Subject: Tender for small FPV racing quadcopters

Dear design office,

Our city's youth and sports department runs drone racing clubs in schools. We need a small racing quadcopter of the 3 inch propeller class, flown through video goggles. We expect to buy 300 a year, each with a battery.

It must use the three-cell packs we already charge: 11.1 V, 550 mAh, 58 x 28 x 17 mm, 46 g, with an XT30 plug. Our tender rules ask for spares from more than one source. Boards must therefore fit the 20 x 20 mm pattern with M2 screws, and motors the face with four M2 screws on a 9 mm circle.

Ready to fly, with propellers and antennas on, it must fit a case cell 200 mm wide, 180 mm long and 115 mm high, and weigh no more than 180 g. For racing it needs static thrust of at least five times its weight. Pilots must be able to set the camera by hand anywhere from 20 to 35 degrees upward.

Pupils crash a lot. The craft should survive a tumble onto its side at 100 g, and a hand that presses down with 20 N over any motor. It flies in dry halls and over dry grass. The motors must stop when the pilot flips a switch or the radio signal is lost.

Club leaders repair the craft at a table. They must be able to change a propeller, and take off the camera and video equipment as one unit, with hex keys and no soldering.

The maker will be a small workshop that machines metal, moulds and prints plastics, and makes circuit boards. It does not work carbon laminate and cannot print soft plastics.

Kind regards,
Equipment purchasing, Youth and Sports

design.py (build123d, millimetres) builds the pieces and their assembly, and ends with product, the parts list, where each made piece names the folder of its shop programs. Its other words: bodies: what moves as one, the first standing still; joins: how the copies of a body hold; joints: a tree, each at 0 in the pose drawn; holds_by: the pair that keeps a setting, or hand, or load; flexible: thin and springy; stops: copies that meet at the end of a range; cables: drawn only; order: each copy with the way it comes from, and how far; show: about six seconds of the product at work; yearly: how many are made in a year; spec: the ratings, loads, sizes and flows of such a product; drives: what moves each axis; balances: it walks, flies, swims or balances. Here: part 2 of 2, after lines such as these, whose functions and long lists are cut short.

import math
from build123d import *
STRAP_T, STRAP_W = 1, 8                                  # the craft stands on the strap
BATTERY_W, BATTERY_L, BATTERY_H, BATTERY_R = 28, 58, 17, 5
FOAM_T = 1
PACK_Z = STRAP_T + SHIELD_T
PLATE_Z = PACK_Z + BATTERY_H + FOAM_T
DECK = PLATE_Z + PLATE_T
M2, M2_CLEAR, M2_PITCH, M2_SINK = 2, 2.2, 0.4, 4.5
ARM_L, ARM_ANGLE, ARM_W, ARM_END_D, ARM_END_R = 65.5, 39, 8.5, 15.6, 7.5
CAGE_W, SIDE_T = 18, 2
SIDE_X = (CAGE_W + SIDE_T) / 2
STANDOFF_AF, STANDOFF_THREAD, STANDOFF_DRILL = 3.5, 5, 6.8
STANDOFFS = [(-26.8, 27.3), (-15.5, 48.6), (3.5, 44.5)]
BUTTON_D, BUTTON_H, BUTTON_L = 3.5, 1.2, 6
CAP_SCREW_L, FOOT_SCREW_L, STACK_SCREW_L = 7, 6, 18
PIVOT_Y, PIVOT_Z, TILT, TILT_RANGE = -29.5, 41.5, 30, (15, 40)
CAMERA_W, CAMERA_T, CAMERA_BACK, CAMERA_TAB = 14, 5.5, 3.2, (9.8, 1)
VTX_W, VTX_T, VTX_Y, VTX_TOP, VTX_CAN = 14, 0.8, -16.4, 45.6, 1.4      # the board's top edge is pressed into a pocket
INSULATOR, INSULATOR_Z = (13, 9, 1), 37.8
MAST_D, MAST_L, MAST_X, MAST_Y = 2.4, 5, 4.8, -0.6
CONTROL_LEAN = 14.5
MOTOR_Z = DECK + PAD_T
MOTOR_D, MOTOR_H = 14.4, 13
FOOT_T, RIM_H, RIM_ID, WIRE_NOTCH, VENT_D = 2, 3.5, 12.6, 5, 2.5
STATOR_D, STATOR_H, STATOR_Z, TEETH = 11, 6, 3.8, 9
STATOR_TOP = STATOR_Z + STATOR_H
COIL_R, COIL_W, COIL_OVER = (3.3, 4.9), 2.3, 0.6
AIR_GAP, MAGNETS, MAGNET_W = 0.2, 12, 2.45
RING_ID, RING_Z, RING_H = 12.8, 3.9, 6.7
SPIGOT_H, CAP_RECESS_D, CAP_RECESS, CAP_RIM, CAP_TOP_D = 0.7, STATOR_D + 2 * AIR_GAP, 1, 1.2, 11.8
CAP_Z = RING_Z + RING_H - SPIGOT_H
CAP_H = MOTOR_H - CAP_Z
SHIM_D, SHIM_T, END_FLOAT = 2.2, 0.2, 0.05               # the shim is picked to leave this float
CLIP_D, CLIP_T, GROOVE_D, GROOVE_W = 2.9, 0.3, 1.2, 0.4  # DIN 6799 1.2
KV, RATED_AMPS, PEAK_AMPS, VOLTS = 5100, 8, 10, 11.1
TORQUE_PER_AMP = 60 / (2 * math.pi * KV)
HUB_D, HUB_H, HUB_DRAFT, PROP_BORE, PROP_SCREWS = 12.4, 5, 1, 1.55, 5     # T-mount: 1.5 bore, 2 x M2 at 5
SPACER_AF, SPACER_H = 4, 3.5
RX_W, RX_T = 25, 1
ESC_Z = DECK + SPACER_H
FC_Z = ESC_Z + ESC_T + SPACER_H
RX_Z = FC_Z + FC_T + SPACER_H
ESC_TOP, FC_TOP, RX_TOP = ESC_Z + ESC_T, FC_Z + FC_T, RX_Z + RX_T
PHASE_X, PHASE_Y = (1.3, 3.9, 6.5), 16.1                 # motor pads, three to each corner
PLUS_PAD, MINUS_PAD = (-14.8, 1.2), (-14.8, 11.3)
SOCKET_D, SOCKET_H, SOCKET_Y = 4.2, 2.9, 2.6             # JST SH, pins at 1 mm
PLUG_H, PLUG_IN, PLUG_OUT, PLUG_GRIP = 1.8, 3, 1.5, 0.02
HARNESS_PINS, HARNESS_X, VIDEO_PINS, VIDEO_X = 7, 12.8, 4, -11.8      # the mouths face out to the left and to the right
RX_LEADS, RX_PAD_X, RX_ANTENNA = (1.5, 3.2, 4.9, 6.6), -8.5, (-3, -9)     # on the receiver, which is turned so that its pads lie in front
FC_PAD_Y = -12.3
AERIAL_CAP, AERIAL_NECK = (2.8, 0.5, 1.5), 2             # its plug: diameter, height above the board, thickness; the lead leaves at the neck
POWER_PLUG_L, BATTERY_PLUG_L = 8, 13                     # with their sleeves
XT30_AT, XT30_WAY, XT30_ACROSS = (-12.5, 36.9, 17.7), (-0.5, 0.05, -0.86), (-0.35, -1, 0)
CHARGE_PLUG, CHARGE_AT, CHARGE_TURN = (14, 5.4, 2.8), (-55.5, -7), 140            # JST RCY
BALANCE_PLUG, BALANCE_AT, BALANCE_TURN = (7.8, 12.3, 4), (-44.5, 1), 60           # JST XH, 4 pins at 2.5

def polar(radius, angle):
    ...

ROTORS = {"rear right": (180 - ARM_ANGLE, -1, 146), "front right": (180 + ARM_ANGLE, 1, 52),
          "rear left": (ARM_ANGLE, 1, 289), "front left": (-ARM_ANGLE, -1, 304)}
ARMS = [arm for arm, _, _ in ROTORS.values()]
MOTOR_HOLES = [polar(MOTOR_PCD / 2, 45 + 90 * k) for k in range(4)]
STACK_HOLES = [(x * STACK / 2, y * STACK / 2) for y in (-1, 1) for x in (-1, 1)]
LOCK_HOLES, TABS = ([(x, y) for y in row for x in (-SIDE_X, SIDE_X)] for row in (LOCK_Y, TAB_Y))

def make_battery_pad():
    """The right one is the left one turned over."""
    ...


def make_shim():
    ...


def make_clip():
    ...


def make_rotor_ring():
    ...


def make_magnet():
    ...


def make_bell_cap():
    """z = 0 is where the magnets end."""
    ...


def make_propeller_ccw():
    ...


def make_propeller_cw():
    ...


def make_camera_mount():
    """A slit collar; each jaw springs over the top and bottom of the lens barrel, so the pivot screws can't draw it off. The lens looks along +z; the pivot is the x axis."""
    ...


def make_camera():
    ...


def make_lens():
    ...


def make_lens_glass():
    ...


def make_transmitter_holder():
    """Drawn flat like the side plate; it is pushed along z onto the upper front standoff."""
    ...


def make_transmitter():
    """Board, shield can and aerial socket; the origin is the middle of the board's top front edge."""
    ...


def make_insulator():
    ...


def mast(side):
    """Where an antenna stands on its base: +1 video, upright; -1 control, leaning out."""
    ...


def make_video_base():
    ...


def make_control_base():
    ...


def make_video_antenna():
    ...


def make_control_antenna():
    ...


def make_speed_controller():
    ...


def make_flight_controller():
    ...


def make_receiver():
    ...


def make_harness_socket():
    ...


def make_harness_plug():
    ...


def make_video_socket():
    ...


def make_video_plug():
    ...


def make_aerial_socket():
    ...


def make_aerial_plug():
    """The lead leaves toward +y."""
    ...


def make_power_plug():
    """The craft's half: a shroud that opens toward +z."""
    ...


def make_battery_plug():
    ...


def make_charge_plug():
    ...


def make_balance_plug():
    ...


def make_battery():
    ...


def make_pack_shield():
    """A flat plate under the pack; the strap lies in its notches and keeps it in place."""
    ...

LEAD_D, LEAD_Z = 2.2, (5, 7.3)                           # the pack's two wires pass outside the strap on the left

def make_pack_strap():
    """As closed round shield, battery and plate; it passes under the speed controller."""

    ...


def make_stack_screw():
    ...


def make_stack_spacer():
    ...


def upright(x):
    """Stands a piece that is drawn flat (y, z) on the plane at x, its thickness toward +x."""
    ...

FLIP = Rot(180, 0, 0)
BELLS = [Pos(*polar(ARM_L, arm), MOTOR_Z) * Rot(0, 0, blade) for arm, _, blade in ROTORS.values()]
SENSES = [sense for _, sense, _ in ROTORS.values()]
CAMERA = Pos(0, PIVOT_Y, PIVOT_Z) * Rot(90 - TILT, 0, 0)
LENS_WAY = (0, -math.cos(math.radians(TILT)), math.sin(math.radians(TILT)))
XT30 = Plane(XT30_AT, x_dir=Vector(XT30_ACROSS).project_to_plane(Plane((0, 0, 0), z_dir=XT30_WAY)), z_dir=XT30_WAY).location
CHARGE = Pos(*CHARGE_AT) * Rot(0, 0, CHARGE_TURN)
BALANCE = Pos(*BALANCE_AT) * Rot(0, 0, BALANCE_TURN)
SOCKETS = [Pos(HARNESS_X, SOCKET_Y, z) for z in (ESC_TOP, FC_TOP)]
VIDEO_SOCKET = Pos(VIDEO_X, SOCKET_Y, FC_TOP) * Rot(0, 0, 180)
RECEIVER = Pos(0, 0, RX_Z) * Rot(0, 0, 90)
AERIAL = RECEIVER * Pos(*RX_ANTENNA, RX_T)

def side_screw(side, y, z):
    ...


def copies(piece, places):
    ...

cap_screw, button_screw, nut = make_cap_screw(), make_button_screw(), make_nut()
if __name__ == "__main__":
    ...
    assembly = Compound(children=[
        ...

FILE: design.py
        *copies(make_shim(), [b * Pos(0, 0, -SHIM_T) for b in BELLS]),  # Shim
        *copies(make_clip(), [b * Pos(0, 0, -SHIM_T - CLIP_T) for b in BELLS]),  # E-clip
        *copies(make_bell_cap(), [b * Pos(0, 0, CAP_Z) for b in BELLS]),  # Bell cap
        *copies(make_rotor_ring(), [b * Pos(0, 0, RING_Z) for b in BELLS]),  # Rotor ring
        *copies(make_magnet(), [b * Rot(0, 0, 360 / MAGNETS * k) * Pos(0, 0, RING_Z) for b in BELLS for k in range(MAGNETS)]),  # Magnet
        *copies(make_propeller_cw(), [b * Pos(0, 0, MOTOR_H) for b, sense in zip(BELLS, SENSES) if sense < 0]),  # Propeller CW
        *copies(make_propeller_ccw(), [b * Pos(0, 0, MOTOR_H) for b, sense in zip(BELLS, SENSES) if sense > 0]),  # Propeller CCW
        *copies(cap_screw, [b * Pos(x * PROP_SCREWS / 2, 0, MOTOR_H + HUB_H) for b in BELLS for x in (-1, 1)]),  # Propeller screw
        *copies(make_stack_screw(), [Pos(x, y, PLATE_Z) * FLIP for x, y in STACK_HOLES]),  # Stack screw
        *copies(make_stack_spacer(), [Pos(x, y, z - SPACER_H) * Rot(0, 0, 30) for z in (ESC_Z, FC_Z, RX_Z) for x, y in STACK_HOLES]),  # Stack spacer
        *copies(nut, [Pos(x, y, RX_TOP) for x, y in STACK_HOLES]),  # Stack nut
        Pos(0, 0, ESC_Z) * make_speed_controller(),  # Speed controller-1
        Pos(0, 0, FC_Z) * make_flight_controller(),  # Flight controller-1
        RECEIVER * make_receiver(),  # Receiver-1
        AERIAL * make_aerial_socket(),  # Aerial socket-1
        AERIAL * make_aerial_plug(),  # Aerial plug-1
        *copies(make_harness_socket(), SOCKETS),  # Harness socket
        *copies(make_harness_plug(), SOCKETS),  # Harness plug
        VIDEO_SOCKET * make_video_socket(),  # Video socket-1
        VIDEO_SOCKET * make_video_plug(),  # Video plug-1
        CAMERA * make_camera_mount(),  # Camera mount-1
        CAMERA * make_camera(),  # Camera-1
        CAMERA * make_lens(),  # Lens barrel-1
        CAMERA * make_lens_glass(),  # Lens glass-1
        *copies(button_screw, [side_screw(side, PIVOT_Y, PIVOT_Z) for side in (-1, 1)]),  # Pivot screw
        upright(-CAGE_W / 2) * make_transmitter_holder(),  # Transmitter holder-1
        Pos(0, VTX_Y, VTX_TOP) * make_transmitter(),  # Video transmitter-1
        Pos(0, VTX_Y, INSULATOR_Z) * Rot(90, 0, 0) * make_insulator(),  # Insulator-1
        make_video_base(),  # Video antenna base-1
        make_control_base(),  # Control antenna base-1
        mast(1) * make_video_antenna(),  # Video antenna-1
        mast(-1) * make_control_antenna(),  # Control antenna-1
        *copies(make_battery_pad(), [Pos(0, 0, PLATE_Z - FOAM_T), Pos(0, 0, PLATE_Z) * Rot(0, 180, 0)]),  # Battery pad
        Pos(0, 0, PACK_Z) * make_battery(),  # Battery-1
        Pos(0, 0, STRAP_T) * make_pack_shield(),  # Pack shield-1
        make_pack_strap(),  # Pack strap-1
        XT30 * make_power_plug(),  # Power plug-1
        XT30 * make_battery_plug(),  # Battery plug-1
        CHARGE * make_charge_plug(),  # Charge plug-1
        BALANCE * make_balance_plug(),  # Balance plug-1
    ])


# ================================================================ wiring
WIRE_COLOURS = {"red": "#d8382e", "black": "#161618", "yellow": "#d8b420", "green": "#208040", "blue": "#2050b0", "white": "#e8e8e8"}


def cable(d, colour, points, first=None, last=None):
    """A lead through points (x, y, z), or (x, y, z, body) where it isn't on the frame."""
    spots = [Vector(*p[:3]) for p in points]
    legs = [(b - a).normalized() for a, b in zip(spots, spots[1:])]
    ways = [Vector(first or legs[0]), *(a + b for a, b in zip(legs, legs[1:])), Vector(last or legs[-1])]
    return {"d": d, "finish": f"{WIRE_COLOURS[colour]} plastic",
            "through": [[p[3] if len(p) > 3 else "frame", list(spot), list(way.normalized())] for p, spot, way in zip(points, spots, ways)]}


def on(place, x, y, z):
    return tuple((place * Pos(x, y, z)).position)


# from the tape's end over the corner of the speed controller, between the stack's post and the cage's leg, for each of its three pads
PHASE_WAYS = [[(17.3, 14.4, 25.3), (13.8, 13.9, 28.2), (9.5, 13.4, 28.8), (3.6, 13.5, 28.9)], [(17.3, 15.7, 24.8), (13.7, 15.1, 27.4), (9.5, 14.6, 28.6), (6.2, 14.6, 28.9)],
              [(17.3, 16.9, 24.4), (13.6, 16.3, 26.8), (9.5, 16.1, 28)]]


def phase_wire(arm, k):
    """From the winding along the arm, under the tape, to pad k of that corner of the speed controller."""
    sx, sy = (math.copysign(1, v) for v in polar(1, arm))
    lane, exit_z = (k - 1) * 1.2 * sx * sy, MOTOR_Z + FOOT_T + 0.8
    along = [(ARM_L - COIL_R[1], exit_z), (ARM_L - MOTOR_D / 2 - 0.5, exit_z - 0.1), (50, DECK + 1.7), (41, DECK + 0.7), (32, DECK + 0.7), (27, DECK + 0.8)]
    return cable(1.1, "black", [*(on(Rot(0, 0, arm), x, lane, z) for x, z in along), *((sx * x, sy * y, z) for x, y, z in [*PHASE_WAYS[k], (PHASE_X[k], PHASE_Y, ESC_TOP + 0.6)])])


def receiver_wire(lead, colour):
    """Up round the front edge of the receiver and down onto its pad."""
    x, edge = -lead, -RX_W / 2 - 0.6
    return cable(0.7, colour, [(x, FC_PAD_Y, FC_TOP), (x, edge, RX_Z), (x, edge + 0.3, RX_TOP + 1.2), (x, RX_PAD_X - 2, RX_TOP + 2.4), (x, RX_PAD_X, RX_TOP + 0.4)], (0, -0.3, 1), (0, 0.3, -1))


def camera_back(x):
    return *on(CAMERA, x, -5, -CAMERA_BACK - CAMERA_T), "camera"


def camera_wire(x, colour):
    """From the transmitter's lower edge to the back of the camera, with slack for the tilt."""
    foot = VTX_TOP - VTX_W
    return cable(VIDEO_WIRE_D, colour, [(x, VTX_Y, foot + 0.7), (x, VTX_Y - 1.3, foot - 1.9), (x, VTX_Y - 3.5, foot - 3), (x, VTX_Y - 5.7, foot - 1.7), (x, VTX_Y - 6.6, foot - 0.1), camera_back(x)], (0, -0.6, -1), LENS_WAY)


def video_wire(pin, colour, *onward):
    """From the video plug up round the receiver's edge, and forward through the cage's window; the bow lets the plug be drawn."""
    y, z, out = SOCKET_Y + pin - (VIDEO_PINS - 1) / 2, FC_TOP + SOCKET_H / 2, VIDEO_X - PLUG_OUT
    lane = -8.3 + 1.1 * pin
    return cable(VIDEO_WIRE_D, colour, [(out, y, z), (out - 1.7, y, z + 2.2), (out - 0.6, y - 0.4, z + 5.4), (-11.6 + 0.6 * pin, y - 3, 40.2 + 0.2 * pin), (lane, -9, 40.8), *onward], (-1, 0, 0))


def harness_wire(pin, colour):
    """Half a turn from plug to plug."""
    low, high = (place.position.Z + SOCKET_H / 2 for place in SOCKETS)
    turn = [polar((high - low) / 2, angle) for angle in range(-90, 91, 45)]
    return cable(0.6, colour, [(HARNESS_X + PLUG_OUT + x, SOCKET_Y + pin - (HARNESS_PINS - 1) / 2, (low + high) / 2 + z) for x, z in turn], (1, 0, 0), (-1, 0, 0))


VIDEO_WIRE_D, VTX_BACK = 0.7, VTX_Y + VTX_T
PACK_X, PACK_Y = BATTERY_W / 2, 3.5 - BATTERY_L / 2
LEAD_X = PACK_X + STRAP_T + LEAD_D / 2 + 0.2
# Rails:
#   VBAT  11.1 V, 30 A at most (the pack gives 38.5): battery -> XT30 -> 16 AWG lead -> speed controller; through the harness and a 1.5 A fuse, 0.5 A to the flight controller
#   5 V   1 A: step-down converter on the flight controller -> receiver with buzzer; through the video plug -> transmitter -> camera
#   3.3 V 0.15 A: one linear regulator on each board -> processors, gyro, flash, radio
# Motors 1 to 4: channels 1 to 4 of the speed controller, three 24 AWG phase wires each; throttle by four harness wires.
# A propeller takes the rated 8 A at 29,000 rpm, where it lifts 210 g, and the peak 10 A at 32,000 rpm and 260 g.
# The winding then needs 7.4 and 8.5 V, so the pulsed channels together draw 23 and 32 A from the pack.
# The flight controller allows no motor more than 8.5 V, and takes the throttle back when the shunt reads 30 A: 1 kg of thrust.
# The speed controller throttles back by its own temperature, from 100 C.
# A racing pack has no cut-off and no main fuse: the flight controller reads its voltage and warns by buzzer and on screen.
# No brakes, encoders or fans: each channel brakes its motor and reads the rotor's angle from the idle phase.
# Sensors: gyro and battery divider on the flight controller; temperature sensor on the speed controller; shunt -> seventh harness wire; camera -> video plug -> on-screen display -> video plug -> transmitter -> coax -> antenna.
# Stop: the radio's arming switch, or loss of signal, through the receiver's serial lead; the XT30 plug cuts all power.
cables = [
    *[phase_wire(arm, k) for arm in ARMS for k in range(3)],
    cable(2.4, "red", [(*PLUS_PAD, ESC_TOP + 1.2), (-15.6, 6.3, 30.9), (-14, 11.6, 33.8), (-9.4, 15.6, 34.9), (-3.7, 21.8, 34.3), (-2.4, 29.2, 31.8), (-4.6, 35.6, 28.6), on(XT30, -2.5, 0, -POWER_PLUG_L)], (-0.15, 1, 0.5), (-0.5, 0.3, -0.8)),
    cable(2.4, "black", [(*MINUS_PAD, ESC_TOP + 1.2), (-12.6, 14.8, 30.8), (-8.4, 17.2, 31.6), (-5.4, 22.2, 30.9), (-5.8, 28.4, 28.6), on(XT30, 2.5, 0, -POWER_PLUG_L)], (0.25, 1, 0.85), (-0.5, 0.5, -0.7)),
    # the pack's main lead runs back along its left side, outside the strap
    cable(LEAD_D, "red", [(PACK_X, PACK_Y - 0.5, 7), (18.5, -21.5, 5.5), (18, -12, 5), (LEAD_X, -4.5, LEAD_Z[0]), (LEAD_X, 0.5, LEAD_Z[0]), (LEAD_X, 5, LEAD_Z[0]), (17.5, 28, 2), (3, 50, 1.5),
                          (-13.5, 56.8, 1.5), (-20.1, 53.7, 1.2), (-22.4, 47.8, 1.5), (-20.5, 42, 3.8), on(XT30, -2.5, 0, BATTERY_PLUG_L)], (1, 0.35, 0), [-v for v in XT30_WAY]),
    cable(LEAD_D, "black", [(PACK_X, PACK_Y + 3.5, 10), (16, -14, 8), (LEAD_X, -4.5, LEAD_Z[1]), (LEAD_X, 0.5, LEAD_Z[1]), (LEAD_X, 5, LEAD_Z[1]), (15.8, 28, 5), (0.7, 47.4, 1.8),
                            (-12.7, 50.1, 1.7), (-17.5, 47.5, 1.3), (-20.5, 40.9, 1.6), (-20.5, 36.8, 4.3), on(XT30, 2.5, 0, BATTERY_PLUG_L)], (0.7, 1, 0), [-v for v in XT30_WAY]),
    # charging and balance leads, taped to the pack's side for flight, clear of the strap; the balance lead's four thin wires are drawn as one
    cable(2.2, "red", [(-PACK_X, PACK_Y - 1, 7), (-24, -26, 5.5), (-38, -21, 2.5), on(CHARGE, -CHARGE_PLUG[0] / 2, -1.25, CHARGE_PLUG[2] / 2)], (-1, -0.1, 0), (*polar(1, CHARGE_TURN), 0)),
    cable(2.2, "black", [(-PACK_X, PACK_Y - 1.5, 4.5), (-24, -27.5, 2.5), (-39, -23, 1.4), on(CHARGE, -CHARGE_PLUG[0] / 2, 1.25, CHARGE_PLUG[2] / 2)], (-1, -0.1, 0), (*polar(1, CHARGE_TURN), 0)),
    cable(2.2, "red", [(-PACK_X, PACK_Y, 10), (-25, -24.5, 8.5), (-40, -18.5, 4.5), (-47.5, -10.5, 3.5), on(BALANCE, -BALANCE_PLUG[0] / 2, 0, BALANCE_PLUG[2] / 2)], (-1, 0, 0), (*polar(1, BALANCE_TURN), 0)),
    *[harness_wire(pin, colour) for pin, colour in enumerate(("red", "black", "yellow", "green", "blue", "white", "yellow"))],
    *[receiver_wire(lead, colour) for lead, colour in zip(RX_LEADS, ("red", "black", "white", "black"))],
    # the video plug: the camera's signal in, the signal with its on-screen display out, ground and 5 V
    video_wire(0, "yellow", (-8, -16, 37), (-7.6, -19.5, 31.5), (-5, -22.3, 30.4), camera_back(-3.4)),
    *[video_wire(pin, colour, (pin - 7, VTX_BACK, VTX_TOP - 4.6)) for pin, colour in enumerate(("yellow", "black", "red"), 1)],
    camera_wire(-1.7, "red"), camera_wire(0, "black"),
    cable(1, "black", [(MAST_X - 1, VTX_Y + VTX_T + VTX_CAN, VTX_TOP - 4.2), (2, -8, 42.5), (0.9, -3.5, 47), (1.1, -2.6, 52), on(mast(1), -2.4, -0.8, 2.5)], (0, 1, 0), (0.4, 0.2, 1)),
    cable(1, "black", [on(AERIAL, 0, AERIAL_NECK, 1.2), (4, -4, 39.5), (-0.3, -4.2, 46), (-0.2, -3.5, 52.8), on(mast(-1), 2.4, -0.6, 2)], (-1, 0, 0.3), (-0.6, 0.2, 1)),
]


# ================================================================ product
def some(name, count, group=0):
    """The copies of a piece that comes in groups of count."""
    return [f"{name}-{group * count + k + 1}" for k in range(count)]


def handed(name, n):
    return f"{name} {'CW' if SENSES[n] < 0 else 'CCW'}-{SENSES[:n + 1].count(SENSES[n])}"


def put(names, way=None, travel=20, **more):
    return {"put": [names] if isinstance(names, str) else names, **({"from": way, "travel": travel} if way else {}), **more}


def thread(male, start, end, pitch=M2_PITCH):
    return {"male": male, "d": M2, "pitch": pitch, "from": list(start), "to": list(end)}


UP, DOWN, LEFT, RIGHT, AHEAD = (0, 0, 1), (0, 0, -1), (1, 0, 0), (-1, 0, 0), (0, -1, 0)


def motor_steps(n):
    """The finished bell is spun and balanced to grade G6.3, with epoxy putty between the magnets' lower ends, before it goes on"""
    one = lambda name: f"{name}-{n + 1}"
    rings = list(zip(some("Bearing outer ring", 2, n), some("Bearing inner ring", 2, n)))
    blade = list(ROTORS.values())[n][2]
    return [
        {"group": f"bell {n + 1}", "steps": [put(one("Bell cap")), put(one("Motor shaft"), DOWN), put(one("Rotor ring"), DOWN), put(some("Magnet", MAGNETS, n), DOWN)]},
        {"group": f"motor {n + 1}", "steps": [put(one("Motor base")), put(list(rings[0]), DOWN), put(list(rings[1]), UP), put([one("Stator"), one("Winding")], UP),
                                              put(f"@bell {n + 1}", UP), put(one("Shim"), DOWN), put(one("E-clip"), (*polar(-1, blade), 0), 10)]},
        put(handed("Guard", n), DOWN), put(one("Motor pad"), UP), put(f"@motor {n + 1}", UP), put(some("Motor screw", 4, n), DOWN)]


BLACK, PURPLE = "#1b1b1e anodised aluminium", "#6f45b0 plastic"
STATOR = f"wound stator of an 1106 brushless motor, 9 slots, {KV} rpm/V, {VOLTS} V {PEAK_AMPS} A"
BEARING = "ball bearing 681X ZZ 1.5 x 4 x 2"
CAMERA_UNIT = "micro FPV camera 700 TVL, 5 V 0.4 W"
CONTROL_WHIP = "sleeved whip antenna 2.4 GHz, its lead with a U.FL plug"
CAP_SCREW = {"bought": "socket cap screw M2 x 7 with nylon locking patch", "material": "steel", "grams": 0.3, "threads": [thread(True, (0, 0, 0), (0, 0, -CAP_SCREW_L))]}
SOFT = "TPU"
SPRINGY = "PA12"
PLATE_STOCK = "aluminium 7075-T6"

product = {
    "name": "3 inch FPV racing quadcopter",
    "yearly": 300,
    "pieces": {
        "Bottom plate": {"folder": "bottom_plate", "material": PLATE_STOCK, "finish": BLACK},
        "Side plate": {"folder": "side_plate", "material": PLATE_STOCK, "finish": BLACK},
        "Pack shield": {"folder": "pack_shield", "material": PLATE_STOCK, "finish": BLACK},
        "Front lip": {"folder": "front_lip", "material": SPRINGY, "finish": PURPLE},
        "Waist trim": {"folder": "waist_trim", "material": SPRINGY, "finish": PURPLE},
        "Arch trim": {"folder": "arch_trim", "material": SPRINGY, "finish": PURPLE},
        "Standoff": {"folder": "standoff", "material": "aluminium 6061-T6", "finish": "#3d4044 anodised aluminium",
                     "threads": [thread(False, (0, 0, 0), (0, 0, STANDOFF_THREAD)), thread(False, (0, 0, CAGE_W), (0, 0, CAGE_W - STANDOFF_THREAD))]},
        "Guard CW": {"folder": "guard_cw", "material": SOFT, "finish": PURPLE},
        "Guard CCW": {"folder": "guard_ccw", "material": SOFT, "finish": PURPLE},
        "Motor pad": {"folder": "motor_pad", "material": "rubber", "finish": PURPLE},
        "Motor base": {"folder": "motor_base", "material": "aluminium 6061-T6", "finish": "#a8188f anodised aluminium",
                       "threads": [thread(False, (x, y, 0), (x, y, FOOT_T)) for x, y in MOTOR_HOLES]},
        "Bell cap": {"folder": "bell_cap", "material": "aluminium 7075-T6", "finish": "#a8188f anodised aluminium",
                     "threads": [thread(False, (x * PROP_SCREWS / 2, 0, CAP_H), (x * PROP_SCREWS / 2, 0, CAP_RECESS)) for x in (-1, 1)]},
        "Rotor ring": {"folder": "rotor_ring", "material": "free-cutting steel 11SMnPb30", "finish": "blackened steel"},
        "Motor shaft": {"folder": "motor_shaft", "material": "stainless steel 420", "finish": "stainless steel"},
        "Propeller CW": {"folder": "propeller_cw", "material": "PC", "finish": "clear"},
        "Propeller CCW": {"folder": "propeller_ccw", "material": "PC", "finish": "clear"},
        "Camera mount": {"folder": "camera_mount", "material": SPRINGY, "finish": "#8a5cc4 plastic"},
        "Transmitter holder": {"folder": "transmitter_holder", "material": SPRINGY, "finish": "#8a5cc4 plastic"},
        "Video antenna base": {"folder": "video_base", "material": SPRINGY, "finish": "#1450c0 plastic"},
        "Control antenna base": {"folder": "control_base", "material": SPRINGY, "finish": "#1450c0 plastic"},
        "Battery pad": {"folder": "battery_pad", "material": "foam", "finish": "black foam"},
        "Insulator": {"folder": "insulator", "material": "foam", "finish": "white foam"},
        "Speed controller": {"folder": "speed_controller", "material": "FR4", "finish": "black plastic"},
        "Flight controller": {"folder": "flight_controller", "material": "FR4", "finish": "black plastic"},
        "Receiver": {"folder": "receiver", "material": "FR4", "finish": "black plastic"},
        "Stator": {"bought": STATOR, "material": "steel", "finish": "steel", "grams": 1.9},
        "Winding": {"bought": STATOR, "material": "copper", "finish": "copper", "grams": 1},
        "Magnet": {"bought": f"neodymium arc magnet N48SH for 150 C, {STATOR_H} x {MAGNET_W} x 0.7", "material": "steel", "finish": "nickel", "grams": 0.08},
        "Bearing outer ring": {"bought": BEARING, "material": "steel", "finish": "steel", "grams": 0.1},
        "Bearing inner ring": {"bought": BEARING, "material": "steel", "finish": "steel", "grams": 0.03},
        "Shim": {"bought": "brass shim washer 1.5 x 2.2 x 0.2", "material": "brass", "finish": "brass", "grams": 0.004},
        "E-clip": {"bought": "E-clip DIN 6799 for a 1.2 groove", "material": "spring steel", "finish": "blackened steel", "grams": 0.01},
        "Motor screw": {**CAP_SCREW, "finish": "blackened steel"},
        "Propeller screw": {**CAP_SCREW, "finish": "#8d8478 steel"},
        "Stack screw": {"bought": f"ISO10642 M2x{STACK_SCREW_L}", "finish": "blackened steel"},
        "Foot screw": {"bought": f"ISO10642 M2x{FOOT_SCREW_L}", "finish": "blackened steel"},     # set with thread lock
        "Foot nut": {"bought": "ISO4032 M2", "finish": "blackened steel"},
        "Cage screw": {"bought": "button head socket screw M2 x 6 with nylon locking patch", "material": "steel", "finish": "blackened steel", "grams": 0.2,
                       "threads": [thread(True, (0, 0, 0), (0, 0, -BUTTON_L))]},
        "Pivot screw": {"bought": "thread-forming button head screw 2 x 6, coated with thread lock", "material": "steel", "finish": "blackened steel", "grams": 0.2,
                        "threads": [thread(True, (0, 0, 0), (0, 0, -BUTTON_L), -M2_PITCH)]},
        "Stack spacer": {"bought": "nylon hexagon spacer M2 x 4, trimmed to 3.5", "material": "PA6", "finish": "black plastic", "grams": 0.04,
                         "threads": [thread(False, (0, 0, 0), (0, 0, SPACER_H))]},
        "Stack nut": {"bought": "nylon nut M2", "material": "PA6", "finish": "black plastic", "grams": 0.02, "threads": [thread(False, (0, 0, 0), (0, 0, 1.6))]},
        "Harness socket": {"bought": f"JST SH socket, {HARNESS_PINS} pins", "material": "PA6", "finish": "white plastic", "grams": 0.1},
        "Harness plug": {"bought": f"JST SH plug, {HARNESS_PINS} pins", "material": "PA6", "finish": "white plastic", "grams": 0.05},
        "Video socket": {"bought": f"JST SH socket, {VIDEO_PINS} pins", "material": "PA6", "finish": "black plastic", "grams": 0.08},
        "Video plug": {"bought": f"JST SH plug, {VIDEO_PINS} pins", "material": "PA6", "finish": "black plastic", "grams": 0.03},
        "Camera": {"bought": CAMERA_UNIT, "material": "ABS", "finish": "#d5dbe6 plastic", "grams": 1.6},
        "Lens barrel": {"bought": CAMERA_UNIT, "material": "ABS", "finish": "black plastic", "grams": 0.8},
        "Lens glass": {"bought": CAMERA_UNIT, "material": "glass", "finish": "#4a35b0 plastic", "grams": 0.1},     # coated glass
        "Video transmitter": {"bought": "video transmitter module 5.8 GHz 25-200 mW, 5 V 1.5 W", "material": "FR4", "finish": "black plastic", "grams": 1.6},
        "Video antenna": {"bought": "sleeved dipole antenna 5.8 GHz", "material": "PVC", "finish": "black rubber", "grams": 1.2},
        "Control antenna": {"bought": CONTROL_WHIP, "material": "PVC", "finish": "black rubber", "grams": 0.5},
        "Aerial plug": {"bought": CONTROL_WHIP, "material": "brass", "finish": "brass", "grams": 0.05},
        "Aerial socket": {"bought": "U.FL socket", "material": "brass", "finish": "brass", "grams": 0.02},
        "Arm wrap": {"bought": "PVC insulating tape, wound", "material": "PVC", "finish": "black plastic", "grams": 0.3, "flexible": True},
        "Battery": {"bought": "LiPo battery pack 3S 11.1 V 550 mAh 70C", "material": "PVC", "finish": "#dfe2e8 plastic", "grams": 46},     # pouch cells in a shrink sleeve
        "Pack strap": {"bought": "rubberised hook-and-loop band 8 x 170 with an adhesive patch", "material": "rubber", "finish": "black rubber", "grams": 1, "flexible": True},     # 60 mm of it overlap
        "Power plug": {"bought": "XT30 plug, male, 30 A, in heat-shrink", "material": "PA6", "finish": "#d8607a plastic", "grams": 0.9},
        "Battery plug": {"bought": "XT30 plug, female, 30 A, in heat-shrink", "material": "PA6", "finish": "#b01018 plastic", "grams": 0.9},
        "Charge plug": {"bought": "JST RCY plug, 2 pins", "material": "PA6", "finish": "#d03020 plastic", "grams": 0.3},
        "Balance plug": {"bought": "JST XH plug, 4 pins", "material": "PA6", "finish": "black plastic", "grams": 0.3},
    },
    "bodies": {
        "frame": ["Bottom plate-1"],
        **{f"{name} rotor": [*(f"{piece}-{n + 1}" for piece in ("Motor shaft", "Bell cap", "Rotor ring", "Shim", "E-clip")), handed("Propeller", n),
                             *some("Magnet", MAGNETS, n), *some("Bearing inner ring", 2, n), *some("Propeller screw", 2, n)] for n, name in enumerate(ROTORS)},
        "camera": ["Camera mount-1", "Camera-1", "Lens barrel-1", "Lens glass-1", *some("Pivot screw", 2)],
    },
    "joins": [
        *[join for n in range(4) for join in (
            [f"Stator-{n + 1}", f"Motor base-{n + 1}", "glue"],
            [f"Motor shaft-{n + 1}", f"Bell cap-{n + 1}", "press"],
            [f"Rotor ring-{n + 1}", f"Bell cap-{n + 1}", "press"],      # the magnets' epoxy also bonds ring and comb
            [f"E-clip-{n + 1}", f"Motor shaft-{n + 1}", "snap"],
            [f"Arm wrap-{n + 1}", "Bottom plate-1", "glue"],      # the tape's own adhesive
            *([ring, f"Motor base-{n + 1}", "press"] for ring in some("Bearing outer ring", 2, n)),
            *([ring, f"Motor shaft-{n + 1}", "press"] for ring in some("Bearing inner ring", 2, n)),      # a push fit that lets the bell draw off
            *([magnet, f"Rotor ring-{n + 1}", "glue"] for magnet in some("Magnet", MAGNETS, n)))],
        *[[trim, "Bottom plate-1", "glue"] for trim in ("Front lip-1", *some("Waist trim", 2))],
        *[[f"Foot nut-{k + 1}", f"Side plate-{k % 2 + 1}", "glue"] for k in range(len(LOCK_HOLES))],      # so that it stays when its screw is out
        *[[f"Arch trim-{k}", f"Side plate-{k}", "glue"] for k in (1, 2)],
        *[[f"Battery pad-{k}", "Bottom plate-1", "glue"] for k in (1, 2)],      # self-adhesive, like the insulator
        ["Harness socket-1", "Speed controller-1", "solder"], ["Harness socket-2", "Flight controller-1", "solder"], ["Video socket-1", "Flight controller-1", "solder"],
        *[[f"Harness plug-{k}", f"Harness socket-{k}", "press"] for k in (1, 2)],      # held by the friction of its contacts and ribs
        ["Video plug-1", "Video socket-1", "press"],
        ["Aerial socket-1", "Receiver-1", "solder"], ["Aerial plug-1", "Aerial socket-1", "press"],
        ["Lens barrel-1", "Camera mount-1", "press"], ["Video transmitter-1", "Transmitter holder-1", "press"],      # both pull out by hand after a crash
        ["Transmitter holder-1", "Standoff-2", "press"], ["Video antenna base-1", "Standoff-3", "press"], ["Control antenna base-1", "Standoff-3", "press"],
        ["Insulator-1", "Video transmitter-1", "glue"],
        ["Video antenna-1", "Video antenna base-1", "glue"], ["Control antenna-1", "Control antenna base-1", "glue"],
        *[["Pack strap-1", other, "tie"] for other in ("Battery-1", "Pack shield-1")],      # closed on itself round them and the plate
        ["Pack strap-1", "Bottom plate-1", "glue"],      # its adhesive patch
        ["Power plug-1", "Battery plug-1", "press"],      # held by its sprung pins and pulled apart by hand
    ],
    "joints": [
        *[{"name": name, "type": "hinge", "on": "frame", "moves": f"{name} rotor", "at": [*polar(ARM_L, arm), MOTOR_Z + STATOR_TOP / 2], "axis": [0, 0, sense]}
          for name, (arm, sense, _) in ROTORS.items()],
        {"name": "camera tilt", "type": "hinge", "on": "frame", "moves": "camera", "at": [0, PIVOT_Y, PIVOT_Z], "axis": [-1, 0, 0],
         "range": [limit - TILT for limit in TILT_RANGE], "holds_by": ["Camera mount-1", "Side plate-1"]},      # the pivot screws draw the two together
    ],
    "stops": [{"joint": "camera tilt", "at": limit - TILT, "between": ["Camera mount-1", "Side plate-1"]} for limit in TILT_RANGE],
    # the speed is the unloaded one
    "drives": [{"joint": name, "by": [f"Stator-{n + 1}", f"Rotor ring-{n + 1}"], "rated": round(RATED_AMPS * TORQUE_PER_AMP, 4), "peak": round(PEAK_AMPS * TORQUE_PER_AMP, 4),
                "speed": round(KV * VOLTS * 6)} for n, name in enumerate(ROTORS)],
    "balances": True,
    "cables": cables,
    "order": [
        put("Bottom plate-1"), put("Front lip-1", AHEAD), put("Waist trim-1", RIGHT), put("Waist trim-2", LEFT),
        *[step for n in range(4) for step in motor_steps(n)],
        put(some("Stack screw", 4), DOWN, 25),
        *[step for k, (board, *sockets) in enumerate((("Speed controller-1", "Harness socket-1"), ("Flight controller-1", "Harness socket-2", "Video socket-1"))) for step in (
            {"group": f"board {k + 1}", "steps": [put(board), put(sockets, UP)]}, put(some("Stack spacer", 4, k), UP), put(f"@board {k + 1}", UP))],
        put(some("Stack spacer", 4, 2), UP), {"group": "board 3", "steps": [put("Receiver-1"), put("Aerial socket-1", UP)]}, put("@board 3", UP), put(some("Stack nut", 4), UP), put(some("Harness plug", 2), LEFT, 10), put("Power plug-1", (0, 1, 0), 30),
        put(some("Arm wrap", 4), in_place="wound"),
        {"group": "camera", "steps": [put("Camera mount-1"), put(["Camera-1", "Lens barrel-1", "Lens glass-1"], [-v for v in LENS_WAY])]},
        {"group": "wedged board", "steps": [put("Video transmitter-1"), put("Insulator-1", AHEAD)]},
        {"group": "transmitter", "steps": [put("Standoff-2"), put("Transmitter holder-1", LEFT, 25), put("@wedged board", DOWN)]},
        {"group": "antenna bases", "steps": [put("Standoff-3"), put("Control antenna base-1", RIGHT), put("Video antenna base-1", LEFT)]},
        {"group": "left side", "steps": [put("Side plate-2"), put("Arch trim-2", LEFT)]},
        {"group": "cage", "steps": [put("Side plate-1"), put("Arch trim-1", RIGHT), put("Standoff-1", LEFT), put("Cage screw-1", RIGHT), put("@transmitter", LEFT), put("Cage screw-3", RIGHT),
                                    put("@camera", LEFT, 25), put("Pivot screw-1", RIGHT), put("@left side", LEFT), put(["Cage screw-2", "Cage screw-4", "Pivot screw-2"], LEFT),
                                    put("@antenna bases", UP), put("Cage screw-5", RIGHT), put("Cage screw-6", LEFT), put(["Foot nut-1", "Foot nut-3"], RIGHT), put(["Foot nut-2", "Foot nut-4"], LEFT)]},
        put("@cage", UP, 40), put(some("Foot screw", 4), DOWN), put("Video plug-1", RIGHT, 5),
        put("Video antenna-1", UP), put("Control antenna-1", (-math.sin(math.radians(CONTROL_LEAN)), 0, math.cos(math.radians(CONTROL_LEAN)))),
        put("Aerial plug-1", UP, 3),
        put([handed("Propeller", n) for n in range(4)], UP), put(some("Propeller screw", 8), UP),
        put(some("Battery pad", 2), DOWN), put("Battery-1", DOWN), put("Pack shield-1", DOWN), put("Pack strap-1", in_place="wound"),      # the strap is threaded between plate and speed controller
        put(["Charge plug-1", "Balance plug-1"], RIGHT, 40), put("Battery plug-1", XT30_WAY, 6),      # these three come on the pack's leads
    ],
    "show": [
        {"move": {"camera tilt": TILT_RANGE[0] - TILT}, "seconds": 0.7},
        {"move": {"camera tilt": TILT_RANGE[1] - TILT}, "seconds": 0.8},
        {"move": {name: 360 for name in ROTORS}, "seconds": 1.2},
        {"move": {name: 3240 for name in ROTORS}, "seconds": 3.3, "steady": True},
    ],
    # the mass is an estimate: flying weight with the three-cell pack
    "spec": {"grams": 140, "volts": VOLTS, "mates": [["Bottom plate-1", "holes 20"], ["Motor base-1", "PCD 9"]],
             # full thrust of one rotor, a hand that presses on its guard, and a tumble at 100 g onto the side of the cage
             "loads": [{"on": "Motor base-1", "newtons": 3, "way": [0, 0, 1]}, {"on": "Guard CW-1", "newtons": 20, "way": [0, 0, -1]},
                       {"on": "Side plate-1", "newtons": 160, "way": [1, 0, 0], "at": [-SIDE_X - SIDE_T / 2, *STANDOFFS[1]]}]},
}
